Our laboratories fill plates and tubes by hand all day, and thumb strain and setting errors are the main complaints. We need an electronic single-channel pipette of variable volume, with a display, for 200 µL tips.

1. Range 10 to 200 µL, settable in steps of 0.2 µL, at 15 to 40 °C. Error at 200 µL within ±0.8%. After delivery, at least 50 µL of extra air clears the last drop.
2. It takes our racked tips: 50 mm long, mouth 5.2 mm, bore narrowing 0.07 mm per mm, seated 7 mm deep, collar 6.4 to 7.1 mm across.
3. Users push it into tips with up to 40 N. The same hand drops the tip, with no more than 15 N for a tip seated with 10 N. The ejector control must stand 40 N.
4. Length with tip up to 375 mm, head up to 50 mm wide, grip below the finger support up to 45 mm across, mass up to 200 g.
5. It hangs on the index finger. The support adjusts by at least 6 mm without tools and holds its setting against 10 N along the handle.
6. Every electric key acts within 1 mm and at no more than 3 N. Liquid spilled on the keys must not reach the electronics.
7. One charge lasts 1,500 cycles at 200 µL. Recharging takes at most 14 hours, from our 6 V adapter (barrel plug 3.5 x 1.35 mm, 9.5 mm long) or our stand (two sprung pins 14 mm apart, meeting the back of the head). Users change the battery without tools.
8. The end that holds the tip comes off by hand and is autoclaved assembled, at 121 °C for 20 minutes. It opens for cleaning. The handle is wiped with 70% ethanol.
9. Volume: 10,000 a year.

---

**What 200 µL asks of the piston**

An air cushion between piston and liquid keeps the sample in the disposable tip, so the volume depends on piston area, travel and a tight seal. I take a bought 20 mm stepper with 48 steps a turn and an M3 screw of 0.5 mm pitch, which moves 0.0104 mm a step. A 5 mm piston would displace 0.205 µL a step and miss the 0.2 µL setting. A 3 mm piston resolves finely, but needs 39 mm of total travel where a 4 mm one needs 22. Cylinder and drive would each grow by 17 mm, which takes the length to about 371 mm of the 375 allowed, with 1.8 times the motor turns per cycle. I choose 4 mm: 12.57 mm² gives 0.13 µL a step, and 200 µL takes 15.9 mm. The drive has 17 mm above home for filling and 5 mm below it for blow-out, which is 63 µL.

The allowed error is 1.6 µL, and the seal can spoil that alone. If an O-ring floats in its groove by 0.1 mm, the ring area between the 6.65 mm gland and the piston displaces 2.2 µL. So I press the ring into a 15° conical seat with a spring. The spring gives 1.25 N/mm x 6.25 mm = 7.8 N, against a seal breakaway that I estimate at up to 5 N on the filling stroke. The 1.5 mm cord is squeezed to 1.325 mm, about 12%. The seat also wedges the ring on the way down, where I estimate up to 9 N after a long rest. The motor is rated at 12 N, so that margin is thin and needs a test.

**A lower end that leaves the motor behind**

The motor can't go into the autoclave, so the drive must part between motor and piston. A threaded or clipped coupling would have to be made blind, inside the handle, every time. I use a bar magnet on the lead screw and a 430 stainless core on the piston. They join as the unit is screwed in, and the magnet's 10 N is twice the estimated filling breakaway.

The whole lower unit hangs on an M12 x 1 thread with 7 mm of engagement. Eight ribs in the ejector sleeve engage notches in the piston housing, so turning the sleeve by hand unscrews everything in seven turns. Drawing it off then lands the core on a lip in the housing and pulls the magnet free. Shaft, housing, sleeve, cap and clip are medical polypropylene, the bushes PVDF, the ring EPDM, and piston and springs stainless; all of these stand 121 °C. The cap and the shaft unscrew for cleaning.

The tip seats on a soft cone, 4.75 mm at its end and widening 0.07 mm per mm like the tip. At 7 mm depth it measures 5.24 mm in a 5.2 mm mouth. The cone is an elastomer that bears the autoclave, moulded over the polypropylene shaft and keyed in a groove.

**Getting the tip off**

The motor could eject too. But a tip seated with 10 N, plus 1.4 N from the sleeve's spring, takes 11.4 N of its 12 N, and a tip that grips harder stays on. So the thumb does it. A key in a niche of the handle pushes a 2.5 mm stainless rod, the rod pushes the sleeve, and a clip at the sleeve's nose strips the tip. Of the 7 mm travel, 3.5 mm closes the gap to the tip and 3.5 mm strips it; with 0.04 mm of press on this taper the tip is loose after 0.6 mm. The two return springs give 2.8 N where the clip meets the tip, so the thumb needs about 12.8 N. The rod is cranked 2.9 mm forward to pass the motor. The niche's sill stops the key, so a hard push at the end of travel goes into the shell.

**The handle and its leaning head**

The display leans back 27° to face the user. A one-piece tube would put the drive's and the board's screws out of reach, so I split the handle into front and rear shells of PC-ABS with 2 mm walls, held by four screws and a collar at the foot. The chassis that carries motor, slider rails and lower unit is screwed to the front shell through two fins, and its flange lies between ribs of both shells. It is PBT with 30% glass, for stiffness and a sound thread.

Three AA cells side by side need 43.5 mm, and with tray and walls more than the 50 mm allowed for the head. Three 2/3 AAA NiMH cells take 31.2 mm, and the head comes to 43.2 mm. At 3.6 V the pack suits the 3 V motor. The cells lie in a tray behind the board, under a door with a thumbnail slot.

Four board screws clamp the shell between the face panel and the board, so that the shell, not the glue round the panel, carries board and battery. One silicone mat covers the board under all five keys, and grips the panel's four screw bosses where they pass through it. Its four setting keys close contacts by studs faced with carbon ink, after 0.9 mm. Separate switches under separate caps would leave five gaps above the electronics. The fill key works hardest, so it gets a real tact switch under a boot of the mat: 0.3 mm of play and 0.25 mm of click.

The finger rest slides on a flat track. A 31 N spring clamps the track between the rest and an acetal shutter inside, which also closes the slot. With two rubbing faces and a friction coefficient of 0.25, it holds about 15 N. A load on the hook cocks the rest and locks it, so the user slides it by its foot. The shutter's plate is 2 mm thick, because under the spring only a 0.8 mm web between its two stud holes spans the slot. In a 1.2 mm plate that web would stand at about 23 MPa for years and creep; at 2 mm it sees about 8 MPa, low for acetal.

**Making 10,000 a year**

That number carries injection moulds for nearly all the plastic pieces, and they ask for draft, even walls and hidden gates. Shaft and sleeve take tapered cores, and threads are released by unscrewing cores or rings. The seal's seat gets no parting line. The mat is compression moulded and the window die-cut from polycarbonate film. The piston is turned, ground and polished, the core turned, the lead screw and stand contacts cold headed, the rod bent from wire. Motor, magnet, display, switch, optical fork, battery pack, O-ring and screws are bought.

**Order of assembly**

Panel and window go into the front shell, then fill key, mat, soldered board and battery tray, and the board's screws. The ejector key swings in behind its sill; rod and spring follow, then the optical fork that finds home. The drive is built up in the chassis and screwed in. The rear shell, with its finger rest fitted, closes the handle, the collar snaps on, and battery and door follow. The lower unit is stacked separately, screwed in, and gets its clip last. Each pipette is then leak-tested and calibrated by weighing.

**Check against the brief**

1. Range and step: met, 17 mm x 12.57 mm² = 214 µL in steps of 0.13 µL. Clearing air: met, 63 µL against 50. Error of ±0.8% over 15 to 40 °C: to be tested.
2. Tips: the cone matches their taper and seating depth, met; whether 0.04 mm of press seals every tip is to be tested. The clip's 5.86 mm bore overlaps the smallest collar by 0.27 mm all round but for its 1 mm slit.
3. Tip fitting at 40 N: the shaft's thinnest section, 6.3 mm² at the cone's groove, sees 6.4 MPa, low for polypropylene. The path on through threads, chassis and shell ribs is to be tested, as is the ejector key at 40 N. Ejection: about 12.8 N worked, to be tested; missed for a tip that grips hard, which may need 17 N. That is 2 N too many: before release the cone needs an elastomer that sticks less, which may cost some sealing. Its grade has to be found by trial, and tests must show that it drops such tips within 15 N and still seals. The model still has the elastomer that sticks too much.
4. Length 337 mm of 375, head 43.2 mm of 50, grip under 39 mm of 45: met. Mass: 170 g planned, of which 58 g is battery, motor, display, magnet and fork; to be weighed.
5. Finger support: 8 mm of adjustment where 6 are asked, met. Holding 10 N: to be tested.
6. Key travel, limit 1 mm: met for a press at the middle, 0.55 and 0.9 mm. Missed at the ends of the fill key, which rolls on its far ear: closing the switch takes 0.55 x 22.0 / 11.6 = 1.04 mm there, and the skirt lands on the mat after 0.85 mm. The key needs a guide that keeps it level, which isn't in the model yet. Travel at the edges of the setting keys, force, estimated at 2.6 N or less, and sealing: to be tested.
7. Cycles: to be tested. I estimate 2,300 if the controller drops the motor to 0.12 A once it runs, but only about 1,000 at a constant 0.2 A, so the target rests on that control. Recharging: 400 mAh x 1.4 / 50 mA = 11 hours, to be tested. The 14 mm spacing of the stand contacts and tool-free battery change: met. The contacts end about flush with the door, so their touch with the stand's pins is to be tested. The shell's hole passes the plug; its fit in the board's socket is to be tested too.
8. Removal by hand and opening for cleaning: met. Materials suit 121 °C; sealing after repeated cycles, and the handle under repeated wiping with ethanol, are to be tested.
9. Volume: the processes suit 10,000 a year.

One more weak spot remains. The collar is a closed ring that must stretch 0.3 mm in radius, about 2.4%, over both shells, with only 0.05 mm of play once home. Before release, that fit must be worked out with the moulding tolerances of all three pieces and tried on the first mouldings.

design.py (build123d, millimetres) builds the pieces and their assembly, and ends with product, the parts list, where each made piece names the folder of its shop programs. Its other words: bodies: what moves as one, the first standing still; joins: how the copies of a body hold; joints: a tree, each at 0 in the pose drawn; holds_by: the pair that keeps a setting, or hand, or load; loose: taken away before the rest moves; stops: copies that meet at the end of a range; couples: gears, screws, belts and cables; followers: pushed along until they touch; springs: their two ends; order: each copy with the way it comes from, and how far; show: about six seconds of the product at work; stands: false if it is held, hung or bolted down; comes_out: pulls right out; bends: pressed aside as the other moves; limbs: a latch, tab or flap that bends as part of its piece; yearly: how many are made in a year; spec: the ratings, loads, sizes and flows of such a product; harnesses: wires and cables with their ends, holds and runs, cut to length. Part 1 of 2:

FILE: design.py
"""Electronic single-channel pipette, 10 to 200 microlitres. Heights count from the end of the tip."""
import functools
import math
from bisect import bisect

from build123d import *


FRONT, REAR = -1, 1
CUT, KEEP = Mode.SUBTRACT, Mode.INTERSECT
UP = (Align.CENTER, Align.CENTER, Align.MIN)

# Head: x across, y up the face from the panel's lower edge, z out of the face
TILT = 27
LEAN = math.tan(math.radians(TILT))
HEAD = Plane((0, -9.5, 286), x_dir=(1, 0, 0), z_dir=(0, -1, LEAN))


def face_y(z):
    return HEAD.origin.Y + (z - HEAD.origin.Z) * LEAN


# Housing rows: height, half width, front, seam, back, squareness, share of the top's fall and shape
GRIP_Z, RIDGE_Y, TOP_FALL = 164, 19.5, 19  # the flat top falls to the rear from its ridge; the seam runs forward to that ridge, so that the shells draw
ROWS = [
    (GRIP_Z, 13.9, -13.9, 0, 13.9, 0, 0),
    (176, 14.6, -14.7, 0, 14.2, 0, 0),
    (194, 16.2, -16.6, 0, 14.8, 0, 0),
    (212, 17.8, -18.8, 0, 15.8, 0, 0),
    (228, 18.4, -20.5, 0, 17, 0.05, 0),
    (243, 18.4, -21.5, -1, 17, 0.1, 0),
    (254, 17.6, -21.8, -3, 13.5, 0.15, 0),
    (264, 17.5, face_y(264), -2.5, 13.5, 0.25, 0),
    (272, 17.9, face_y(272), 0, 17.5, 0.45, 0),
    (281, 18.8, face_y(281), 7.5, 25, 0.9, 0),
    (294, 20.7, face_y(294), 16, 32.5, 1, 0),
    (310, 21.6, face_y(310), 22.6, 39.3, 1, 0.15),
    (323, 21.6, face_y(323), 24.5, 41.8, 1, 0.7),
    (331, 21.3, face_y(331), 21, 43.6, 1, 1),
    (334, 21, face_y(334), RIDGE_Y, 44.4, 1, 1),
    (335.6, 20.5, face_y(335.6), RIDGE_Y, 44.3, 1, 1),
    (336.4, 17, face_y(336.4), RIDGE_Y, 42.8, 1, 1),
    (337.1, 11, 16.7, RIDGE_Y, 40, 1, 1),
    (337.4, 5, 17.8, RIDGE_Y, 36, 1, 1),
]
ROUND = [(math.cos(math.radians(a)), math.sin(math.radians(a))) for a in range(0, 91, 10)]
SQUARE = {
    FRONT: [(1, 0), (0.99, 0.3), (0.975, 0.6), (0.955, 0.82), (0.93, 0.94), (0.885, 0.995), (0.78, 1), (0.55, 1), (0.28, 1), (0, 1)],
    REAR: [(1, 0), (0.99, 0.2), (0.96, 0.4), (0.905, 0.58), (0.825, 0.73), (0.715, 0.85), (0.57, 0.935), (0.4, 0.98), (0.2, 0.997), (0, 1)],
}
SHOULDERED = [(1, 0), (0.993, 0.18), (0.985, 0.36), (0.97, 0.52), (0.915, 0.65), (0.77, 0.79), (0.58, 0.895), (0.39, 0.958), (0.2, 0.99), (0, 1)]  # the rear half at the top
WALL, LIP, SEAM_GAP = 2, 0.9, 0.1
PILOT, CLEAR, BOSS, SPOT = 1.7, 2.4, 4.6, 4.7  # for 2.2 tapping screws
SHELL_SCREWS = [(x * side, y, z) for x, y, z in ((11, -9.5, 243.5), (13, 23, 331.5)) for side in (-1, 1)]  # where the bosses meet
SCREW_SEAT, PILOT_L = 2, 6.6

# Face, in the head's frame
PANEL_T, FACE_T = 1.4, 2.5
PANEL_FOOT, PANEL_TOP, PANEL_R = 0, 55.7, (8.5, 2.5)  # lower and upper corners
PANEL_SIDE = [(14.1, 0.5), (18.7, 26), (18.1, 54)]  # three points of its arc
GATE_TAB, GATE_LIP = (6, 1.2, 1.7), 0.7  # the panel is gated on a tab at its foot, behind a lip of the shell
OPENING_HALF = [(8.6, 1.3), (13.1, 5), (15.1, 12.3), (15.1, 26), (15.9, 27.2), (15.9, 48.3)]  # in the floor of the panel's seat
SCREEN_Y, SCREEN = 38.2, (28.4, 16.8)
PANE, PANE_R, PANE_T = (31, 19.6), 1.5, 0.5
KEYS_Y, KEY_PROUD = 15, 1.2
OVAL_Y, OVAL = -7, (10.4, 4.3)
OVAL_WAIST = 0.5
KEY_TRAVEL, CLICK, KEY_PLAY = 0.9, 0.25, 0.3  # the play lies between the pipetting key's stem and its switch
PIPETTE_TRAVEL = KEY_PLAY + CLICK
KEY_SPARE = 0.3  # between the pipetting key's skirt and the mat when the switch bottoms
BOARD_TOP, BOARD_T = -7.5, 1
BOARD_BACK = BOARD_TOP - BOARD_T
BOARD_SCREWS = [(x * side, y) for x, y in ((7, 4.6), (12.3, 25.3)) for side in (-1, 1)]
BOARD_HALF = [(12, -13.2), (14, -8), (14.5, 0), (15.6, 12), (17.3, 22), (17.3, 32.5), (18.8, 35), (18.8, 40), (17.3, 42.5), (17.3, 49), (9.3, 49), (9.3, 53.2)]
BOARD_LEDGES, LEDGE = [(x * side, y) for x, y in ((16.9, 1), (20.1, 30.5)) for side in (-1, 1)], (8, 1.4)  # the screws draw the board onto these and the panel into its seat, so that the shell carries both
PILLS, PILL_D, PILL_T = [(0, KEYS_Y + 5.3), (10.45, KEYS_Y), (0, KEYS_Y - 5.3), (-10.45, KEYS_Y)], 2.5, 0.5  # contact studs under the keys, faced with conductive carbon ink
MAT_T, MAT_TOP, MAT_SQUEEZE, VENT = 0.8, 28.3, 0.15, (0.8, 0.3)
WELL_HALF, WELL_T = [(3.2, 3), (12.6, 6.6), (14.3, 13.5), (14.3, 21.5), (10.8, 27.6)], 0.9  # the panel's wall round the four keys, which seals on the mat
RIM_Y, RIM, RIM_T, RIM_SQUEEZE, LAND_Z = -6.2, (27, 13.3), 1, 0.4, -3.1  # the mat's wall round the pipetting key, which seals on a land of the shell
BOOT_H, BOOT_PRELOAD, KEY_STEM = 4.2, 0.2, 1.6  # the boot over the switch grips the key's stem and lifts the key
SWITCH_H, PROP_Y = 2.5, OVAL_Y - 5.2  # a rib of the rear shell backs the board behind the switch
SOCKET_X, SOCKET_Y, SOCKET_Z = 19.1, 37.5, BOARD_BACK - 2.9  # the mouth, for a 3.5 x 1.35 barrel plug 9.5 long
SOCKET_HOLE, SOCKET_SPOT, SOCKET_WALL = 4.6, 8.4, 1.8

# Back of the head
CELL_D, CELL_L, CELL_Y, TRAY_Z, TRAY_T, TRAY_R = 10.4, 30, 32.5, -16.5, 1.2, 0.6  # three 2/3 AAA cells
WELL_FLOOR, TRAY_FEET = 1, [(-15.2, 46.6), (15.2, 46.6)]  # under the tray's screws; on the board's corners
DOOR_Y, DOOR_Z, TAB_Z = 4, -25.5, -28  # the door also opens a bay for two fingers round the battery's plug
HATCH_HALF = [(16.8, 38), (17.4, 45.5), (16.2, 50.5), (12.7, 58.9)]  # the opening under the door, cut back to a blunt edge
TABS, TAB_W, TAB_T = (-3.4, 3.4), 5, 1.3
CATCH_Y, CATCH_Z, CATCH_T, BARB, LATCH_W, LATCH_T = 57.2, -18.5, 3, 0.55, 6, 1.2
NOTCH_Z, NOTCH = DOOR_Z - 1.9, (7.4, 1.3)  # a blind slot for a thumbnail, in the door's upper end
CONTACTS, CONTACT_D, CONTACT_Z = [(-7, 50.7), (7, 50.7)], 2, -30.5  # for the charging stand
CONTACT_COLLAR, CONTACT_TAIL, GUIDE_END = (3.2, 1), BOARD_T + 1, -27.3  # the tray's guides slip over the soldered pins

# Finger rest
TRACK_Y, TRACK_T, REST_Z, REST_TRAVEL = 15, 2.6, 252, 8
REST_HALF, REST_T, HOOK_R, HOOK_RISE = 7.6, 4.4, 14.1, 7
CLAMP_Z, STUD_GAP = 7, 5  # clamped high up, the rest cocks and locks under a load on its hook
STUD_D, SHUTTER_W, SHUTTER_T, SHUTTER_LAP = 4, 9.4, 2, 0.8  # the shutter closes the slot from inside at every setting
STUD_L, REST_LIFT, REST_WASHER = 9, 0.3, (2.7, 8, 0.8)  # cocked, the washer lands on the shutter's cup

# Ejector
EJECT = 7  # the height of the bare skirt
NICHE_Y, NICHE_Z, NICHE_GAP = -14, 254.5, 0.2
SILL_RISE, SILL_ANGLE, SILL_R = 1.6, 15, 3.5  # the niche's sill slopes outward
PAD_W, PAD_TOP, PAD_SAG, PAD_R, PAD_EDGE = 23.2, 20.3, (0.8, 1), (4, 4.5), 2  # sag and corners: lower, upper
DOME_R, DOME_AT = 34, (-8.7, 13.5)  # the pad's face is a sphere, which leans like the head at this point
SKIRT_R, SKIRT_OUT, SKIRT_T = 17.4, 5.1, 1.3
SKIRT_LAP = 0.8  # the skirt reaches behind the sill and closes the niche
TONGUE_W, TONGUE_TOP, ROD_GRIP = 5.4, 8, 6
ROD_D, ROD_CHAMFER, ROD_LOW_Y, ROD_HIGH_Y = 2.5, 0.3, -9.7, -12.6
CRANK_Z, CRANK_ANGLE, CRANK_R = 189, 10, 10
TONGUE_Z = NICHE_Z - SKIRT_LAP

# Tip and cone, to the standard faces "tip 200" and "tip cone 200"
TIP_L, TIP_MOUTH, TIP_TAPER, TIP_SEAT = 50, 5.2, 0.07, 7
CONE_D, CONE_L = 4.75, 11
CONE_Z = TIP_L - TIP_SEAT
CONE_TOP = CONE_Z + CONE_L
CONE_TOP_R = (CONE_D + TIP_TAPER * CONE_L) / 2
CORE = [(1.75, CONE_Z), (1.78, CONE_Z + 1), (1.63, CONE_Z + 1.4), (1.66, CONE_Z + 2.6), (1.87, CONE_Z + 3.4), (2.15, CONE_TOP, 0.4)]  # the shaft's hard core, grooved to key the cone

# Lower unit
CLIP_Z, CLIP_TOP, CLIP_R, SLEEVE_TOP, CAP_FLANGE, COLLAR_Z = 53.5, 59, 4.3, 152.5, 2.1, 155.2
SLEEVE_Z, NOSE_BORE, NOSE_R, BEAD_Z, BEAD, CLIP_SLIT = 55, 2.93, 3.5, 56.1, 0.25, 1  # the clip, slit at the back, springs over a bead on the sleeve's nose
CAP_TOP, CAP_WEB, CAP_THREAD, CAP_THREAD_L = 162.5, 1.6, 24, 5  # M24 x 1
SHOULDER_Z, SEAL_Z, SHAFT_TOP, SHAFT_FLATS = 121.5, 124, 136, 10
HOUSING_Z, HOUSING_FLANGE, BUSH_SEAT, HOUSING_TOP = 129.5, 2, 141.5, 169
THREAD, THREAD_L, THREAD_PITCH = 12, 7, 1  # M12 x 1 at both ends of the piston housing
RING_BORE, RING_CORD, GLAND_D, SEAT_ANGLE = 3.8, 1.5, 6.65, 15
BUSH_STEP, BUSH_FLAT = 1.5, 4.1  # nose, flange and nose; the flat for the gate
KEY_RIBS, KEY_RIB_TOP, STEP_Z = 8, SLEEVE_TOP - CAP_THREAD_L - 0.5, 139  # pulled by hand, the sleeve stays keyed and its cap lands on the housing's step
SLEEVE_TRAVEL = SLEEVE_TOP - STEP_Z

# Drive
PISTON_D, PISTON_L, STEM_D, STEM_L, IRON_D, IRON_T = 4, 44.5, 2, 4, 7.2, 2
PISTON_NOSE, PISTON_DRILL, MOUTH = (0.3, 0.8), 5.5, 0.2  # the seal's lead-in; depth and chamfer of the stem's hole
STEM_NOSE, STEM_PRESS, IRON_CHAMFER = (0.2, 0.5), 0.06, 0.3  # the press is over the crests of the stem's knurl
STROKE, BLOW_OUT, OVERRUN = 17, 5, 0.5
IRON_Z = BUSH_SEAT + BUSH_STEP + BLOW_OUT
MAGNET_Z = IRON_Z + IRON_T
MAGNET_D, MAGNET_L, MAGNET_HOLE, MAGNET_GRIP = 6, 20, 5, 4
SLIDER_Z = MAGNET_Z + MAGNET_L
SPINDLE_D, SPINDLE_WIRE, LEAD, SPINDLE_L, HEX_AF, HEX_T = 3, 2.7, 0.5, 72, 4.5, 2  # M3
SPINDLE_Z = SLIDER_Z - MAGNET_GRIP
CHASSIS_Z, WEB, FLANGE_T, RAIL_W = 157, 1.6, 2.5, 2.2
GATE_FLAT = 5.75  # keeps the slider's gate off the chassis
DISC_Z = HOUSING_TOP + WEB + BLOW_OUT
HEX_Z = DISC_Z + WEB
MOTOR_Z, MOTOR_D, MOTOR_L, MOTOR_HOLES, MOTOR_EAR = 215, 20, 16, 12.5, 0.8  # 20 mm can-stack stepper
FIN_Z, FIN_T, FIN_DRAFT = 181, 1.5, 0.55  # two fins, by which the chassis is screwed to the front shell
FIN_SCREWS = [(10.6 * side, -FIN_T / 2 - (z - FIN_Z) * math.tan(math.radians(FIN_DRAFT)), z) for z in (184, 203) for side in (-1, 1)]  # on the fins' front face
FORK_Y, FORK_Z, FORK_HOLES, FORK_EAR = -9.5, 236.5, 9.5, 1.5
FORK_SCREWS = [(x, FORK_Y, FORK_Z) for x in (-FORK_HOLES, FORK_HOLES)]
RIB_T, GUIDE_Z, ROD_GUIDE, ROD_PASS = 1.6, 171, ROD_D + 0.4, ROD_D + 0.8
# Ribs of the shells: foot, width, distance from the axis, cut-out, slot for the ejector rod
RIBS = [(GUIDE_Z, 40, 0.3, 8.1, ROD_GUIDE), (MOTOR_Z - FLANGE_T - RIB_T, 40, 2.6, 8.6, ROD_PASS), (MOTOR_Z, 15, 5, 10.3, ROD_PASS)]
SPRING_RIB = (FORK_Z - RIB_T / 2, 2 * FORK_HOLES, 0.4 - FORK_Y, 1, ROD_GUIDE)

# Springs: wire, outside, active coils, free length, lower seat, upper seat
KEY_SPRING = (0.3, 4, 12, 24.5, FORK_Z + 0.7, TONGUE_Z)
SLEEVE_SPRING = (0.8, 17.2, 6, 28, HOUSING_Z + HOUSING_FLANGE, SLEEVE_TOP)
SEAL_SPRING = (0.7, 8.2, 4, 18.5, SEAL_Z + RING_CORD / 2 + 2 * BUSH_STEP, BUSH_SEAT - BUSH_STEP)  # holds the ring on its seat against the rising piston's drag
REST_SPRING = (0.9, 6.4, 2, 6.2, TRACK_T + SHUTTER_T, STUD_L)


def mix(a, b, t):
    return [p + (q - p) * t for p, q in zip(a, b)]


def faired(rows, steps=12):
    """Close rows on the smooth curve that the given ones control."""
    knots = [rows[0], *(mix(a, b, 0.5) for a, b in zip(rows[1:-2], rows[2:-1])), rows[-1]]
    spans = zip(knots, rows[1:-1], knots[1:])
    return [mix(mix(a, b, k / steps), mix(b, c, k / steps), k / steps) for a, b, c in spans for k in range(steps)] + [rows[-1]]


FINE = faired(ROWS)


def row_at(z):
    k = min(max(bisect([r[0] for r in FINE], z), 1), len(FINE) - 1)
    return mix(FINE[k - 1], FINE[k], (z - FINE[k - 1][0]) / (FINE[k][0] - FINE[k - 1][0]))


def seam_y(z):
    return row_at(z)[3]


@functools.cache
def stations(inset=0):
    """The rows of the housing's skin, or of a surface that lies inset under it."""
    rows = []
    for z, *_ in FINE[::2]:
        z -= inset
        near = [(row_at(z + inset * math.sin(a)), inset * math.cos(a)) for a in map(math.radians, range(-90, 91, 3))]
        square, top = row_at(z)[5:]
        z -= top * inset ** 2 / 8  # the top is thicker, for its lip
        rows.append((z, min(r[1] - d for r, d in near), max(r[2] + d for r, d in near), seam_y(z), min(r[4] - d for r, d in near), square, top))
    return rows


@functools.cache
def skin(side, inset=0):
    """One half of the housing as a solid; an inset one reaches past the seam."""
    sections = []
    for z, half, front, seam, back, square, top in stations(inset):
        rim, top = seam + side * (SEAM_GAP / 2 - 0.6 * inset), top * (side == REAR)
        deep, fall = (front if side == FRONT else back) - rim, top * math.tan(math.radians(TOP_FALL))
        quarter = [mix(mix(a, b, square), c, top) for a, b, c in zip(ROUND, SQUARE[side], SHOULDERED)]
        points = [(half * u, rim + deep * v, z - fall * (rim + deep * v - seam)) for u, v in quarter + [(-u, v) for u, v in quarter[-2::-1]]]
        ways = [Vector(-0.035 * half, way * deep, -way * deep * fall) * quarter[1][1] for way in (1, -1)]
        arch = Edge.make_spline(points, ways, parameters=list(range(len(points))), scale=False)
        sections.append(Wire([arch, Edge.make_line(points[-1], points[0])]))
    return Solid.make_loft(sections)


def along_seam(y0, y1, z0):
    """A band between two offsets from the seam, above z0."""
    heights = [z0, z0 + 2, *(r[0] for r in stations()[2:-18:2] if r[0] > z0 + 3), *(ROWS[-1][0] + 4 * k for k in range(5))]
    with BuildPart() as band:
        with BuildSketch(Plane.YZ):
            with BuildLine():
                a, b = (Spline([(seam_y(min(z, ROWS[-1][0])) + y, z) for z in heights]) for y in (y0, y1))
                Line(a @ 0, b @ 0)
                Line(a @ 1, b @ 1)
            make_face()
        extrude(amount=40, both=True)
    return band.part


def tongue(play=0.0):
    """What the front shell's lip encloses; with play, the rear shell's rebate."""
    return skin(REAR, WALL / 2 - play) & along_seam(-2, LIP, GRIP_Z + 3 - 4 * play)


def cone(start, end, d, draft=0.0):
    """A pin, boss or hole of diameter d at its start, widening toward its end."""
    way = Vector(end) - Vector(start)
    if not draft:
        return Solid.make_cylinder(d / 2, way.length, Plane(start, z_dir=way))
    return Solid.make_cone(d / 2, d / 2 + way.length * math.tan(math.radians(draft)), way.length, Plane(start, z_dir=way))


def pad(plane, width, height, depth, draft=0.0, corner=0.0):
    """A rectangular block that stands on a plane and widens away from it."""
    with BuildPart() as block:
        for rise in (0, depth):
            grow = abs(rise) * math.tan(math.radians(draft))
            with BuildSketch(plane.offset(rise)):
                RectangleRounded(width + 2 * grow, height + 2 * grow, corner + grow) if corner else Rectangle(width + 2 * grow, height + 2 * grow)
        loft(ruled=True)
    return block.part


def upright(y, z, x=0):
    """A plane that faces forward."""
    return Plane((x, y, z), x_dir=(1, 0, 0), z_dir=(0, -1, 0))


def level(z, y=0, x=0):
    return Plane((x, y, z))


def profile(half, points):
    """A prism across x from (y, z) corners."""
    with BuildPart() as prism:
        with BuildSketch(Plane.YZ):
            Polygon(*points, align=None)
        extrude(amount=half, both=True)
    return prism.part


def turned(origin, points):
    """A round body from (radius, height) corners, whose height origin becomes z = 0; a third number rounds the corner."""
    with BuildPart() as body:
        with BuildSketch(Plane.XZ) as section:
            Polygon(*[(r, z - origin) for r, z, *_ in points], align=None)
            for r, z, radius in (p for p in points if len(p) == 3):
                fillet(section.vertices().sort_by_distance((r, z - origin))[0], radius)
        revolve(axis=Axis.Z)
    return body.part


def both_sides(half):
    """The corners of a symmetric outline, from those of its right half."""
    return [*half, *[(-x, y) for x, y in half[::-1]]]


def panel_outline(inset=0.0):
    with BuildSketch() as outline:
        with BuildLine():
            foot, middle, top = ((x - inset, y + way * inset) for (x, y), way in zip(PANEL_SIDE, (1, 0, -1)))
            mirror(ThreePointArc(foot, middle, top), Plane.YZ)
            ThreePointArc(foot, (0, PANEL_FOOT + inset), (-foot[0], foot[1]))
            ThreePointArc(top, (0, PANEL_TOP - inset), (-top[0], top[1]))
        make_face()
        fillet(outline.vertices().sort_by(Axis.Y)[:2], PANEL_R[0] - inset)
        fillet(outline.vertices().sort_by(Axis.Y)[-2:], PANEL_R[1] - inset)
    return outline.face()


def panel_blank(play=0.0, proud=0.0):
    """The bevelled plate of the face panel, or its seat."""
    with BuildPart() as blank:
        for z in (proud, -PANEL_T):
            with BuildSketch(level(z)):
                add(panel_outline(-0.6 * z - play))
        loft(ruled=True)
    return blank.part


def key_outlines(grow=0.0):
    """Up arrow, right crescent, down arrow and left crescent."""
    with BuildSketch() as arrow:
        Polygon((-5, 2), (5, 2), (0, 11.8), align=None)
        fillet(arrow.vertices(), 1.3)
        if grow:
            offset(amount=grow)
    with BuildSketch() as crescent:
        with BuildLine():
            Line((8.5, -8.3), (8.5, 8.3))
            ThreePointArc((8.5, 8.3), (12.4, 0), (8.5, -8.3))
        make_face()
        fillet(crescent.vertices(), 1)
        if grow:
            offset(amount=grow)
    return [Pos(0, KEYS_Y) * Rot(0, 0, turn) * key.face() for turn in (0, 180) for key in (arrow, crescent)]


def ribs(side):
    """The ribs that hold the chassis; the front ones guide the ejector rod, and a fourth seats its spring."""
    with BuildPart() as seats:
        for z, width, start, radius, slot in RIBS + [SPRING_RIB] * (side == FRONT):
            add(pad(upright(side * start, z + RIB_T / 2), width, RIB_T - 0.28, -side * 22, 0.6))
            add(cone((0, 0, z - 0.5), (0, 0, z + RIB_T + 0.5), 2 * radius), mode=CUT)
            if side == FRONT:
                with BuildSketch(level(z - 0.5)):
                    SlotCenterPoint((0, -4), (0, ROD_LOW_Y if z == GUIDE_Z else ROD_HIGH_Y), slot)
                extrude(amount=RIB_T + 1, mode=CUT)
    return seats.part


def spigot(side):
    """Half of the neck over which the collar snaps; for a repair, the collar is prised off."""
    with BuildPart() as neck:
        add(turned(0, [(11.25, 158), (12.2, 158), (12.55, 159.8), (12.55, 161.3), (12.2, 161.4), (12.2, 163), (12.55, 163.3), (12.55, GRIP_Z + 1.8), (11.25, GRIP_Z + 1)]))
        add(pad(upright(side * 0.15, GRIP_Z), 40, 40, -side * 20), mode=KEEP)
    return neck.part


def oval_hole(z):
    """Half of the pipetting key's opening, flared from its waist along the mould's pull."""
    flare = (z + OVAL_WAIST) * LEAN * 1.1
    with BuildPart() as hole:
        for plane, more in ((level(-OVAL_WAIST, OVAL_Y), 0), (level(z, OVAL_Y - flare / 2), abs(flare) / 2)):
            with BuildSketch(plane):
                Ellipse(OVAL[0] + 0.2 + more / 8, OVAL[1] + 0.2 + more)
        loft(ruled=True)
    return HEAD.location * hole.part


def pad_outline(grow, foot=EJECT, sag=PAD_SAG[0], corner=PAD_R[0]):
    """The ejector key's pad from the front, arched above and below; with a lower foot, its niche."""
    half, low, high = PAD_W / 2 + grow, foot - grow, PAD_TOP + grow
    with BuildSketch() as outline:
        with BuildLine():
            below, above = (ThreePointArc((half, z + bow), (0, z), (-half, z + bow)) for z, bow in ((low, sag), (high, -PAD_SAG[1])))
            Line(below @ 0, above @ 0)
            Line(below @ 1, above @ 1)
        make_face()
        fillet(outline.vertices().sort_by(Axis.Y)[:2], corner + grow)
        fillet(outline.vertices().sort_by(Axis.Y)[-2:], PAD_R[1] + grow)
    return outline.face()


def niche(grow=0.0):
    """The ejector key's recess, whose brow and sill stop the pad."""
    with BuildPart() as recess:
        for forward in (-grow, 12):
            draft, drop = (forward * math.tan(math.radians(angle)) for angle in (2.2, SILL_ANGLE))
            with BuildSketch(upright(NICHE_Y - forward, NICHE_Z - NICHE_GAP)):
                add(pad_outline(NICHE_GAP + grow + draft, SILL_RISE - drop + draft, 0.2, SILL_R))
        loft(ruled=True)
    return recess.part


def skirt_bow(inset, foot, back=-0.1):
    """A bowed prism that follows the inside of the grip."""
    with BuildPart() as bow:
        with BuildSketch(level(foot)):
            with Locations((0, SKIRT_R - SKIRT_OUT)):
                Circle(SKIRT_R - inset)
            split(bisect_by=Plane.XZ.offset(-back))
        extrude(amount=EJECT + PAD_R[0] + 2 - foot)
    return bow.part


def skirt_passage():
    """The way of the ejector key's skirt through the niche's floor."""
    return Pos(0, NICHE_Y, NICHE_Z) * (skirt_bow(-NICHE_GAP, -8, 2) & pad(upright(-6, 1), PAD_W + 0.4, 10, -9, 3))


def gate_pocket():
    """Room for the panel's gate and its vestige, open to the inside."""
    foot = PANEL_FOOT - 0.1
    section = profile(GATE_TAB[0], [(foot - 0.05, 1), (foot - 0.05, -GATE_LIP), (foot - 1, -GATE_LIP), (foot + 0.7, -3.7), (foot + 3.7, -3.7), (foot + 0.8, 1)])
    return HEAD.location * section & pad(upright(HEAD.origin.Y - 2, HEAD.origin.Z), GATE_TAB[0] + 0.3, 12, -9, 4)


def socket_hole():
    """The hole for the charging plug's barrel, and a spot face for its grip."""
    barrel, grip = (cone((-x, SOCKET_Y, SOCKET_Z), (-45, SOCKET_Y, SOCKET_Z), d, 1) for x, d in ((SOCKET_X - 1, SOCKET_HOLE), (SOCKET_X + SOCKET_WALL, SOCKET_SPOT)))
    return HEAD.location * (barrel + grip)


def door_room(gap=0.0):
    return HEAD.location * pad(level(DOOR_Z, DOOR_Y + gap + 30), 60, 60, -20, -3)


def screw_well(x, y, z):
    return cone((x, y + SCREW_SEAT, z), (x, y + 32, z), SPOT, 0.6)


def track(y, depth, grow=0.0):
    return pad(upright(y, REST_Z + 1.5), 2 * REST_HALF + 0.4 + 2 * grow, 28 + 2 * grow, depth, 2, 3 + grow)


def board_rib(side, x, y, reach, section=(1.2, 3.2)):
    """A rib of one shell that backs the board from y upward."""
    face = BOARD_TOP if side == FRONT else BOARD_BACK - 0.1
    foot = HEAD.from_local_coords((x, y, face))
    with BuildPart() as rib:
        add(pad(upright(foot.Y - 2 * side, foot.Z + section[1] / 2, x), *section, -side * reach, 0.6))
        add(HEAD.location * pad(level(face, y, x), 20, 20, side * 5), mode=CUT)
    return rib.part


def make_front_shell():
    with BuildPart() as room:
        add(skin(FRONT, WALL))
        add(HEAD.location * pad(level(-FACE_T, 20), 60, 120, 10), mode=CUT)
        add(HEAD.location * pad(level(LAND_Z, RIM_Y), 60, RIM[1] + 1.2, 10), mode=CUT)
        add(ribs(FRONT), mode=CUT)
        add(niche(1.3) - skirt_passage(), mode=CUT)
        add([board_rib(FRONT, x, y, 10, LEDGE) for x, y in BOARD_LEDGES], mode=CUT)
        add([board_rib(FRONT, x, BOARD_HALF[-1][1] - 1.3, 10, (1.5, 3.2)) for x in (-3, 3)], mode=CUT)
        for x, y, z in SHELL_SCREWS + FORK_SCREWS + FIN_SCREWS:
            add(cone((x, y, z), (x, y - 14, z), BOSS - 0.2, 0.6), mode=CUT)
        for x, y, z in FIN_SCREWS:  # webs from these bosses to the wall
            add(pad(upright(y - 0.5, z, x + math.copysign(4, x)), 6, 1.1, 13, 0.6), mode=CUT)
    slot = pad(upright(NICHE_Y - 1, NICHE_Z + TONGUE_TOP), TONGUE_W + 0.3, 7, -4, 1)  # for the ejector key's tongue; the pad always covers it
    with BuildPart() as opening:
        with BuildSketch(level(-PANEL_T + 0.5)) as outline:
            Polygon(*both_sides(OPENING_HALF), align=None)
            fillet(outline.vertices(), 1)
        extrude(amount=3, dir=(0, LEAN, -1))
    with BuildPart() as shell:
        add(skin(FRONT))
        add(tongue())
        add(room.part, mode=CUT)
        add(spigot(FRONT))
        add([cone((x, y, z), (x, RIDGE_Y, z), BOSS - 0.2, 0.6) for x, y, z in SHELL_SCREWS[2:]])  # the upper bosses reach past the seam
        add([HEAD.location * tool for tool in (panel_blank(0.1, 1), opening.part)], mode=CUT)
        for tool in (oval_hole(1), oval_hole(LAND_Z - 0.7), niche(), slot, gate_pocket(), socket_hole()):
            add(tool, mode=CUT)
        for places, depth in ((SHELL_SCREWS, PILOT_L), (FORK_SCREWS + FIN_SCREWS[:2], PILOT_L - 0.5), (FIN_SCREWS[2:], PILOT_L + 2)):
            for x, y, z in places:
                add(cone((x, y - depth, z), (x, y + 0.5, z), PILOT, 0.5), mode=CUT)
    return shell.part


def make_rear_shell():
    edge = HEAD.from_local_coords((0, CATCH_Y, CATCH_Z))
    tabs = HEAD.from_local_coords((0, DOOR_Y - 3, TAB_Z))
    with BuildPart() as catch:
        add(pad(upright(edge.Y - 1, edge.Z + CATCH_T / 2), 8, CATCH_T, -12, 0.6))
        add(HEAD.location * pad(level(CATCH_Z, CATCH_Y), 20, 20, 10), mode=CUT)
    with BuildPart() as ledge:
        add(pad(upright(tabs.Y - 1, tabs.Z + 4), 16, 8, -12, 1))
        add(HEAD.location * pad(level(TAB_Z, DOOR_Y), 30, 30, 10), mode=CUT)
        add(pad(upright(tabs.Y - 2, tabs.Z + 4.1), 1.5, 8, -12, 0.6))  # centres the door between its tabs
        add(HEAD.location * pad(level(TAB_Z + TAB_T, DOOR_Y), 30, 30, 10), mode=CUT)
    with BuildPart() as hatch:
        with BuildSketch(level(DOOR_Z - 0.2)) as outline:
            Polygon(*both_sides(HATCH_HALF), align=None)
            fillet(outline.vertices(), 1)
        extrude(amount=2, dir=(0, -LEAN, 1))
    with BuildPart() as room:
        add(skin(REAR, WALL))
        for feature in (ribs(REAR), board_rib(REAR, 0, PROP_Y, 28), catch.part, ledge.part, track(TRACK_Y - TRACK_T, -10, 1.5)):
            add(feature, mode=CUT)
        for x, y, z in SHELL_SCREWS:
            add(cone((x, y, z), (x, y + 30, z), SPOT + 2.2, 0.6), mode=CUT)
    with BuildPart() as shell:
        add(skin(REAR))
        add(track(TRACK_Y, 4.4, -0.2))
        add(tongue(0.1), mode=CUT)
        add(room.part, mode=CUT)
        add([spigot(REAR), board_rib(REAR, 0, PROP_Y, 16)])
        add(track(TRACK_Y, -8), mode=CUT)
        add(pad(upright(TRACK_Y - TRACK_T, REST_Z + 0.5), SHUTTER_W + 0.6, 36, 4, 2, 2), mode=CUT)
        with BuildSketch(upright(TRACK_Y + 1, REST_Z + CLAMP_Z - (STUD_GAP + REST_TRAVEL) / 2)):
            SlotOverall(REST_TRAVEL + STUD_GAP + STUD_D, STUD_D + 0.3, rotation=90)
        extrude(amount=TRACK_T + 2, mode=CUT)
        add(door_room(), mode=CUT)
        add(HEAD.location * hatch.part, mode=CUT)
        for x, y, z in SHELL_SCREWS:
            add(cone((x, y, z), (x, seam_y(z) + 3, z), SPOT + 2.2, 0.6))
            add(screw_well(x, y, z), mode=CUT)
            add(cone((x, y - 1, z), (x, y + SCREW_SEAT + 1, z), CLEAR), mode=CUT)
        add([cone((x, y, z), (x, RIDGE_Y, z), BOSS + 0.2, 1) for x, y, z in SHELL_SCREWS[2:]], mode=CUT)  # room for the front shell's upper bosses
    return shell.part


def nail_notch():
    return pad(upright(CATCH_Y + 0.2, NOTCH_Z), *NOTCH, -20, 1, 0.5)


def latch():
    """The door's latch; its barb slopes both ways, so that it draws the door shut and lets go under a thumbnail."""
    arm, crest, root = CATCH_Y - 0.2, CATCH_Z + BARB, 0.4
    return profile(LATCH_W / 2, [(arm - LATCH_T - root, DOOR_Z), (arm + root, DOOR_Z), (arm, DOOR_Z + root), (arm, CATCH_Z - 0.2), (CATCH_Y + BARB, crest), (CATCH_Y + BARB, crest + 0.4),
                                 (arm - 0.2, crest + 2.2), (arm - 1, crest + 2.2), (arm - LATCH_T, DOOR_Z + root)])


def make_battery_door():
    head = HEAD.location.inverse()
    with BuildPart() as door:
        add(head * skin(REAR))
        add(head * skin(REAR, WALL) - pad(level(DOOR_Z, CATCH_Y + 2), NOTCH[0] + 2.6, 8, -6, 1), mode=CUT)  # a block at the rim carries the latch
        for x in TABS:
            add(pad(level(TAB_Z + TAB_T, DOOR_Y, x), TAB_W, 3.6, -TAB_T - 2.2, 1))
        add(head * door_room(0.2), mode=KEEP)
        for x in TABS:
            add(pad(level(TAB_Z + TAB_T, DOOR_Y - 0.3, x), TAB_W - 0.2, 3, 0.1 - TAB_T))
        add(latch())
        add(nail_notch(), mode=CUT)
        for y in (CELL_Y - 8, CELL_Y + 8):  # ribs that hold the cells down
            add(pad(level(TRAY_Z - CELL_D - 0.2, y), 16, 1, -4.7, 1))
        for x, y in CONTACTS:
            add(cone((x, y, GUIDE_END), (x, y, -35), CONTACT_D + 0.7, 1), mode=CUT)
    return door.part


def make_collar():
    return turned(COLLAR_Z, [(12.7, COLLAR_Z), (13.8, COLLAR_Z, 0.3), (13.9, GRIP_Z, 0.3), (12.62, GRIP_Z), (12.6, 163.3), (12.25, 162.8), (12.25, 161.45), (12.6, 161.35)])


def key_well(grow):
    """A drafted block whose side is one face of the wall round the four keys."""
    with BuildPart() as well:
        for z, more in ((BOARD_TOP + MAT_T - MAT_SQUEEZE, 1), (-PANEL_T, 1.12)):
            with BuildSketch(level(z)) as outline:
                Polygon(*both_sides(WELL_HALF), align=None)
                fillet(outline.vertices(), 2)
                offset(amount=grow * more)
        loft(ruled=True)
    return well.part


def make_face_panel():
    with BuildPart() as panel:
        add(panel_blank())
        add(pad(level(-GATE_TAB[2], PANEL_FOOT + 0.1 + GATE_TAB[1] / 2), *GATE_TAB[:2], GATE_TAB[2] - 0.05))
        add(pad(level(PANE_T - PANEL_T, SCREEN_Y), PANE[0] + 0.4, PANE[1] + 0.4, -1, corner=PANE_R + 0.2), mode=CUT)
        add(pad(level(1, SCREEN_Y), *SCREEN, -3, corner=1), mode=CUT)
        extrude(key_outlines(0.25), amount=2, both=True, mode=CUT)
        add(key_well(WELL_T / 2) - key_well(-WELL_T / 2))
        for x, y in BOARD_SCREWS:
            add(cone((x, y, BOARD_TOP), (x, y, -PANEL_T), BOSS - 0.2, 0.6))
            add(cone((x, y, -PANEL_T), (x, y, BOARD_TOP), PILOT, 0.5), mode=CUT)
    return panel.part


def make_window():
    with BuildPart() as window:
        with BuildSketch():
            RectangleRounded(*PANE, PANE_R)
        extrude(amount=PANE_T)
    return window.part


def make_key_mat():
    """Four keys on conical webs, each with its contact stud, and a boot under the pipetting key; the unbroken base keeps liquid off the board."""
    shoulder, top, neck = 2.5, KEY_PROUD - BOARD_TOP, KEY_STEM / 2 - 0.05
    with BuildPart() as mat:
        with BuildSketch() as base:
            Polygon(*both_sides([*BOARD_HALF[:5], (BOARD_HALF[4][0], MAT_TOP)]), align=None)
            fillet(base.vertices(), 1)
            with Locations(*[(x, y + 0.5) for x, y in BOARD_LEDGES[:2]]):  # notches for the shell's ledges
                RectangleRounded(LEDGE[0] + 0.6, LEDGE[1] + 1.6, 0.5, mode=CUT)
        extrude(amount=MAT_T)
        extrude([Pos(0, 0, shoulder) * key for key in key_outlines()], amount=top - shoulder, dir=(0, 0, 1))
        for key, skirt, hollow, seat in zip(*map(key_outlines, (0, 1.2, -0.4, -0.65))):
            loft([Pos(0, 0, MAT_T) * skirt, Pos(0, 0, shoulder) * key], ruled=True)
            loft([skirt, Pos(0, 0, shoulder - 0.4) * hollow], ruled=True, mode=CUT)
            extrude(Pos(0, 0, KEY_TRAVEL + PILL_T) * seat, amount=shoulder, dir=(0, 0, 1))
        fillet(mat.edges().group_by(Axis.Z)[-1], 0.6)
        add([cone((x, y, KEY_TRAVEL), (x, y, KEY_TRAVEL + PILL_T), PILL_D) for x, y in PILLS])
        with BuildSketch(level(0, RIM_Y)):  # the rim
            SlotOverall(*RIM)
            offset(amount=-RIM_T, mode=CUT)
        extrude(amount=LAND_Z + RIM_SQUEEZE - BOARD_TOP)
        with Locations((0, OVAL_Y)):  # the boot
            add(turned(0, [(0, 0), (3.9, 0), (3.8, 2.1), (1.7, BOOT_H - 0.45), (1.7, BOOT_H), (0, BOOT_H)]))
            add(turned(0, [(0, 0), (3.1, 0), (3.05, 2.05), (1.3, BOOT_H - 0.8), (neck, BOOT_H - 0.8), (neck, BOOT_H), (0, BOOT_H)]), mode=CUT)
        add(pad(level(0, (PILLS[2][1] + MAT_TOP + 1) / 2), VENT[0], MAT_TOP + 1 - PILLS[2][1], VENT[1]), mode=CUT)  # air channels, open at the upper edge
        add(pad(level(0, KEYS_Y), 2 * PILLS[1][0], *VENT), mode=CUT)
        with Locations(*BOARD_SCREWS):  # stretched over the panel's bosses
            Cylinder(BOSS / 2 - 0.2, 2, mode=CUT)
    return mat.part


def oval(start, end, long, short):
    """An elliptic block, drafted toward its end."""
    with BuildPart() as block:
        for z in (start, end):
            less = 0.012 * abs(z - start)
            with BuildSketch(level(z)):
                Ellipse(long - less, short - less)
        loft(ruled=True)
    return block.part


def make_pipetting_key():
    """The boot holds its ears against the shell and the switch stops it; if it rolls, one end of its skirt lands on the mat."""
    foot, seat = BOARD_TOP + MAT_T + PIPETTE_TRAVEL + KEY_SPARE, BOARD_TOP + BOOT_H - BOOT_PRELOAD
    with BuildPart() as key:
        add(oval(LAND_Z, KEY_PROUD, *OVAL))
        fillet(key.edges().group_by(Axis.Z)[-1], 0.8)
        add(oval(LAND_Z, foot, *OVAL))
        add(pad(level(LAND_Z), 2 * OVAL[0] + 2.4, 5.4, -1.2, corner=2))
        add(oval(foot, -0.3, OVAL[0] - 1.4, OVAL[1] - 1.3), mode=CUT)
        add(pad(level(LAND_Z - 0.3), 9.4, 12, -4, 1), mode=CUT)
        add(cone((0, 0, BOARD_TOP + SWITCH_H + KEY_PLAY), (0, 0, seat), KEY_STEM, 1))
        add(cone((0, 0, seat), (0, 0, -0.3), KEY_STEM + 1, 1))
    return key.part


def make_main_board():
    with BuildPart() as board:
        with BuildSketch() as outline:
            Polygon(*both_sides(BOARD_HALF), align=None)
            fillet(outline.vertices(), 1)
            with Locations(*BOARD_SCREWS):
                Circle(CLEAR / 2, mode=CUT)
            with Locations(*CONTACTS):
                Circle(CONTACT_D / 2 + 0.1, mode=CUT)
        extrude(amount=BOARD_T)
    return board.part


def make_battery_tray():
    width, length, floor = 3 * CELL_D + 0.5, CELL_L + 0.5, TRAY_Z + TRAY_T
    with BuildPart() as pocket:
        add(pad(level(TRAY_Z, CELL_Y), width, length, -6.1, 0.6, 0.8))
        fillet(pocket.edges().group_by(Axis.Z)[-1], TRAY_R)
    with BuildPart() as tray:
        add(pad(level(TRAY_Z - 6, CELL_Y), width + 2 * TRAY_T, length + 2 * TRAY_T, 6 + TRAY_T, 0.6, 2))
        fillet(tray.edges().group_by(Axis.Z)[-1], TRAY_R + TRAY_T)
        for x, y in BOARD_SCREWS[2:]:
            add(cone((x, y, BOARD_BACK), (x, y, floor - 0.8), SPOT + 2.1, 1))
        for x, y in TRAY_FEET:
            add(cone((x, y, BOARD_BACK), (x, y, floor - 0.8), 2, 1))
        for x, y in CONTACTS:
            add(cone((x, y, GUIDE_END), (x, y, TRAY_Z - TRAY_R - 0.2), 4.4, 0.6))
            add(cone((x, y, GUIDE_END), (x, y, floor), CONTACT_D + 0.3, 0.6), mode=CUT)
        add(pocket.part, mode=CUT)
        add(pad(level(TRAY_Z - 2, CELL_Y - length / 2 - 0.6), 22, 3, -5, 3), mode=CUT)  # way for the lead and for fingers
        for x, y in BOARD_SCREWS[2:]:
            add(cone((x, y, BOARD_BACK - WELL_FLOOR), (x, y, TRAY_Z), SPOT, 1), mode=CUT)
            add(cone((x, y, BOARD_BACK), (x, y, floor), CLEAR), mode=CUT)
    return tray.part


def contact_profile():
    r, (d, h), end = CONTACT_D / 2, CONTACT_COLLAR, BOARD_BACK - CONTACT_Z
    return [(0, -CONTACT_TAIL), (r - 0.2, -CONTACT_TAIL), (r, 0.3 - CONTACT_TAIL), (r, 0), (d / 2, 0), (d / 2, h), (r, h), (r, end - 0.3), (r - 0.3, end), (0, end)]


def make_stand_contact():
    return turned(0, contact_profile())


def make_finger_rest():
    stand, foot = 1.2, -4.5
    path = Wire([Edge.make_line((0, stand, foot), (0, stand, HOOK_RISE)), Edge.make_three_point_arc((0, stand, HOOK_RISE), (0, stand + HOOK_R, HOOK_RISE + HOOK_R), (0, stand + 2 * HOOK_R, HOOK_RISE))])
    with BuildPart() as rest:
        for k in range(1, 24):
            along = path.length * (1 - math.cos(math.pi * k / 24)) / 2
            full = lambda nose: math.sqrt(1 - (1 - min(min(along, path.length - along) / nose, 1)) ** 2)
            with BuildSketch(Plane(path @ (along / path.length), x_dir=(1, 0, 0), z_dir=path % (along / path.length))):
                Ellipse(REST_HALF * full(7), REST_T / 2 * full(3))
        loft()
        add(pad(upright(0, 0), 30, 60, 5), mode=CUT)
        for z, length in ((CLAMP_Z, STUD_L), (CLAMP_Z - STUD_GAP, TRACK_T + SHUTTER_T)):
            add(cone((0, -length, z), (0, -TRACK_T, z), STUD_D - 0.15, 0.6))
            add(cone((0, -TRACK_T, z), (0, stand, z), STUD_D))
        add(cone((0, PILOT_L - STUD_L, CLAMP_Z), (0, -STUD_L, CLAMP_Z), PILOT, 0.5), mode=CUT)
    return rest.part


def make_rest_shutter():
    """A plate on both studs of the finger rest, with a cup round the spring that presses it on the track."""
    length, cup = 2 * (REST_TRAVEL + SHUTTER_LAP) + STUD_GAP + STUD_D, STUD_L - TRACK_T - REST_LIFT
    with BuildPart() as shutter:
        add(pad(level(0, -STUD_GAP / 2), SHUTTER_W, length, SHUTTER_T, corner=1.5))
        add(cone((0, 0, cup), (0, 0, SHUTTER_T), REST_SPRING[1] + 2.4, 0.6))
        add(cone((0, 0, SHUTTER_T), (0, 0, cup), REST_SPRING[1] + 0.4, 0.6), mode=CUT)
        with Locations((0, 0), (0, -STUD_GAP)):
            Cylinder(STUD_D / 2 + 0.1, SHUTTER_T, align=UP, mode=CUT)
        add(pad(level(SHUTTER_T, -STUD_GAP), STUD_D + 0.4, STUD_GAP + 1, cup, 1), mode=CUT)  # the cup is open over the lower stud
    return shutter.part


def thumb_pad(inset=0.0):
    """The ejector key's cushion; an inset one is its hollow."""
    with BuildPart() as cap:
        for forward in (0.1 - 0.4 * inset, 14):
            with BuildSketch(upright(-forward, 0)):
                add(pad_outline(-inset - forward * math.tan(math.radians(1))))
        loft(ruled=True)
        with Locations(Vector(0, *DOME_AT) - HEAD.z_dir * DOME_R):
            Sphere(DOME_R - inset, mode=KEEP)
        fillet(cap.faces().filter_by(GeomType.SPHERE).edges(), max(PAD_EDGE - inset, 0.8))
    return cap.part


def tongue_cores():
    """The rod's socket, and a pocket that thins the tongue."""
    rod, top = ROD_HIGH_Y - NICHE_Y, ROD_GRIP - SKIRT_LAP
    return cone((0, rod, -20), (0, rod, top), ROD_D + 0.1) + pad(level(top + 1, rod - 3.7), 2.4, 2.2, -26, 0.6, 0.5)


def make_ejector_key():
    rod, root = ROD_HIGH_Y - NICHE_Y, 0.8 - SKIRT_OUT
    with BuildPart() as skirt:
        add(skirt_bow(0, -2))
        add(skirt_bow(SKIRT_T, -2), mode=CUT)
        add(pad(upright(0, 10 - SKIRT_LAP), PAD_W - 0.2, 20, 6, -0.6, SILL_R), mode=KEEP)
    with BuildPart() as key:
        add(thumb_pad())
        add(skirt.part)
        add(thumb_pad(1.5), mode=CUT)
        add(pad(upright(root, (TONGUE_TOP - SKIRT_LAP) / 2), TONGUE_W, TONGUE_TOP + SKIRT_LAP, root - rod - 2.8, -0.6))
        fillet(key.edges().group_by(Axis.Y)[-1].sort_by(Axis.Z)[-1], 2.8)  # lets it swing in under the niche's back wall
        add(tongue_cores(), mode=CUT)
    return key.part


CRANK_RISE = (ROD_LOW_Y - ROD_HIGH_Y) / math.tan(math.radians(CRANK_ANGLE))
ROD_L = TONGUE_Z + ROD_GRIP - CAP_TOP


def make_ejector_rod():
    step, crank = ROD_HIGH_Y - ROD_LOW_Y, CRANK_Z - CAP_TOP
    with BuildPart() as rod:
        with BuildLine(Plane.YZ):
            FilletPolyline((0, 0), (0, crank), (step, crank + CRANK_RISE), (step, ROD_L), radius=CRANK_R)
        with BuildSketch():
            Circle(ROD_D / 2)
        sweep()
        chamfer(rod.faces().filter_by(GeomType.PLANE).edges(), ROD_CHAMFER)
    return rod.part


def fin_holes():
    return [cone((x, -2, z - MOTOR_Z), (x, 30, z - MOTOR_Z), CLEAR) for x, _, z in FIN_SCREWS]


def make_chassis():
    web, flange, r = HOUSING_TOP + WEB, MOTOR_Z - FLANGE_T, THREAD / 2
    with BuildPart() as chassis:
        add(turned(MOTOR_Z, [(r + 0.5, CHASSIS_Z), (7.8, CHASSIS_Z), (8.35, flange, 0.4), (12.8, flange), (12.85, MOTOR_Z), (6.8, MOTOR_Z), (6.35, web, 0.4), (3.4, web), (3.4, HOUSING_TOP),
                             (r, HOUSING_TOP), (r, HOUSING_TOP - THREAD_L), (r + 0.2, HOUSING_TOP - THREAD_L - 0.3), (r + 0.25, CHASSIS_Z + 0.5)]))
        for side in (-1, 1):
            add(pad(level(web - MOTOR_Z, side * 5.9), RAIL_W, 2.4, MOTOR_Z - web - 16, -0.55))
            add(cone((side * MOTOR_HOLES, 0, -8), (side * MOTOR_HOLES, 0, 0), BOSS - 0.2, 0.6))
            add(pad(level(FIN_Z - MOTOR_Z, 0, side * 10.2), 5.2, FIN_T, flange - FIN_Z, FIN_DRAFT))
            add(cone((side * MOTOR_HOLES, 0, -PILOT_L), (side * MOTOR_HOLES, 0, 0), PILOT, 0.5), mode=CUT)
        add(fin_holes(), mode=CUT)
        for turn in (30, 150, 210, 330):  # lugs that centre the motor by its can
            add(Rot(0, 0, turn) * pad(level(0, 0, MOTOR_D / 2 + 0.8), 1.5, 2.5, 1.5, -1))
        with BuildSketch(level(1)):
            SlotCenterPoint((0, ROD_HIGH_Y - 2), (0, ROD_HIGH_Y), ROD_PASS)
        extrude(amount=-4, mode=CUT)
    return chassis.part


def make_slider():
    top, r = MOTOR_Z - STROKE, SPINDLE_D / 2
    with BuildPart() as slider:
        add(turned(DISC_Z, [(r + 0.2, SLIDER_Z), (2.85, SLIDER_Z), (3, DISC_Z, 0.3), (6.2, DISC_Z, 0.3), (5.98, top), (4.75, top), (4.55, HEX_Z, 0.3), (3.55, HEX_Z, 0.3), (3.5, HEX_Z + HEX_T), (r + 0.05, HEX_Z + HEX_T), (r + 0.05, HEX_Z)]))
        with BuildSketch(level(WEB)):
            RegularPolygon(HEX_AF / 2 + 0.05, 6, major_radius=False)
        extrude(amount=HEX_T, mode=CUT)
        for side in (-1, 1):
            add(pad(level(0, side * 6.4), RAIL_W + 0.3, 4.4, top - DISC_Z, 0.6), mode=CUT)
        add(pad(level(0, 0, GATE_FLAT + 1), 2, 8, top - DISC_Z, 0.6), mode=CUT)
    return slider.part


def make_lead_screw():
    r, blank, low = SPINDLE_D / 2, SPINDLE_WIRE / 2, HEX_Z - SPINDLE_Z
    with BuildPart() as screw:
        add(turned(0, [(0, 0), (r, 0), (r, low - LEAD), (blank, low - LEAD), (blank, low + HEX_T + LEAD), (r, low + HEX_T + LEAD), (r, SPINDLE_L), (0, SPINDLE_L)]))
        with BuildSketch(level(low)):
            RegularPolygon(HEX_AF / 2, 6, major_radius=False)
        extrude(amount=HEX_T)
    return screw.part

def make_piston():
    r, hole = PISTON_D / 2, STEM_D / 2
    return turned(0, [(0, -PISTON_L), (r - PISTON_NOSE[0], -PISTON_L), (r, PISTON_NOSE[1] - PISTON_L), (r, 0), (hole + MOUTH, 0), (hole, -MOUTH), (hole, -PISTON_DRILL), (0, -PISTON_DRILL - 0.6)])


def make_iron_core():
    r, stem = IRON_D / 2, (STEM_D + STEM_PRESS) / 2
    return turned(0, [(0, -STEM_L), (stem - STEM_NOSE[0], -STEM_L), (stem, STEM_NOSE[1] - STEM_L), (stem, 0, MOUTH), (r, 0), (r, IRON_T - IRON_CHAMFER), (r - IRON_CHAMFER, IRON_T), (0, IRON_T)])


def make_bush():
    r, a, b = PISTON_D / 2 + 0.1, BUSH_STEP / 2, 1.5 * BUSH_STEP
    half = [(r + 0.15, b), (3.1, b), (3.15, a), (4.5, a)]
    with BuildPart() as bush:
        add(turned(0, [(r, 0), *half, *[(x, -z) for x, z in half[::-1]]]))
        split(bisect_by=Plane.YZ.offset(BUSH_FLAT), keep=Keep.BOTTOM)
    return bush.part


def make_piston_housing():
    r, flange, lip, run_out = THREAD / 2, HOUSING_Z + HOUSING_FLANGE, MAGNET_Z + STROKE + OVERRUN, HOUSING_TOP - THREAD_L
    with BuildPart() as housing:
        add(turned(HOUSING_Z, [(r, HOUSING_Z), (10, HOUSING_Z), (10, flange), (7.5, flange), (7.4, STEP_Z), (r + 0.35, STEP_Z), (r + 0.1, run_out - 0.5), (r, run_out), (r, HOUSING_TOP - 0.4),
                               (r - 0.4, HOUSING_TOP), (4, HOUSING_TOP), (3.27, HOUSING_TOP - 0.8), (3.25, lip), (3.75, lip), (4, BUSH_SEAT), (4.6, BUSH_SEAT), (4.7, SHAFT_TOP), (r, SHAFT_TOP)]))
        with PolarLocations(10, KEY_RIBS, 180 / KEY_RIBS):
            Box(2.4, 1.7, 2 * HOUSING_FLANGE, mode=CUT)
    return housing.part


def make_shaft():
    r, gland, slant = THREAD / 2, GLAND_D / 2, math.radians(SEAT_ANGLE)
    seat = [(x, SEAL_Z - RING_CORD / 2 / math.cos(slant) + (x - (RING_BORE + RING_CORD) / 2) * math.tan(slant)) for x in (gland, 2.4)]  # wedges the ring onto the piston
    outside = [*CORE, (CONE_TOP_R, CONE_TOP), (2.82, CLIP_TOP + 1), (3.5, 82), (4.3, SHOULDER_Z), (5.8, SHOULDER_Z), (5.9, HOUSING_Z - 0.5), (r, HOUSING_Z), (r, SHAFT_TOP - 0.3), (r - 0.3, SHAFT_TOP)]
    inside = [(4.7, SHAFT_TOP), (4.6, SEAL_Z + 1.9), (gland + 0.3, SEAL_Z + 1.9), (gland, SEAL_Z + 1.2), *seat, (2.15, 97), (1.75, 88), (1.35, 60), (0.9, CONE_TOP + 1), (0.8, CONE_Z)]
    with BuildPart() as shaft:
        add(turned(CONE_Z, outside + inside))
        for side in (-1, 1):  # flats to unscrew it by
            add(pad(level(SEAL_Z + 1 - CONE_Z, side * (SHAFT_FLATS / 2 + 1)), 10, 2, SHOULDER_Z - SEAL_Z - 1, 1), mode=CUT)
    return shaft.part


def make_tip_cone():
    return turned(CONE_Z, [(CONE_D / 2, CONE_Z), (CONE_TOP_R, CONE_TOP), *CORE[::-1]])


def make_ejector_sleeve():
    r, crest = CAP_THREAD / 2, CAP_THREAD / 2 - 0.65 * THREAD_PITCH
    nose = [(NOSE_R - 0.1, SLEEVE_Z), (NOSE_R + BEAD, BEAD_Z - 0.4), (NOSE_R + BEAD, BEAD_Z), (NOSE_R, BEAD_Z + BEAD), (NOSE_R + 0.03, CLIP_TOP)]
    outside = [*nose, (CLIP_R, CLIP_TOP), (4.5, 82), (5.5, 119.3, 1.2), (11.1, 123.2, 9), (13.7, SLEEVE_TOP, 0.3)]
    inside = [(NOSE_BORE, SLEEVE_Z), (3, CLIP_TOP + 1), (3.7, 82), (4.5, SHOULDER_Z), (6.2, SHOULDER_Z), (10, 124.1, 7), (crest, KEY_RIB_TOP), (r, KEY_RIB_TOP), (r, SLEEVE_TOP)]  # the bore stays inside the thread's crests
    axis = [(0, SLEEVE_TOP), (0, SLEEVE_Z)]
    with BuildPart() as hollow:
        add(turned(SLEEVE_Z, inside + axis))
        with PolarLocations(11.7, KEY_RIBS, 180 / KEY_RIBS):  # ribs that key the sleeve to the piston housing
            add(pad(level(KEY_RIB_TOP - SLEEVE_Z), 5, 1, SHOULDER_Z - 1 - KEY_RIB_TOP, 0.55), mode=CUT)
    with BuildPart() as sleeve:
        add(turned(SLEEVE_Z, outside + axis))
        add(hollow.part, mode=CUT)
    return sleeve.part
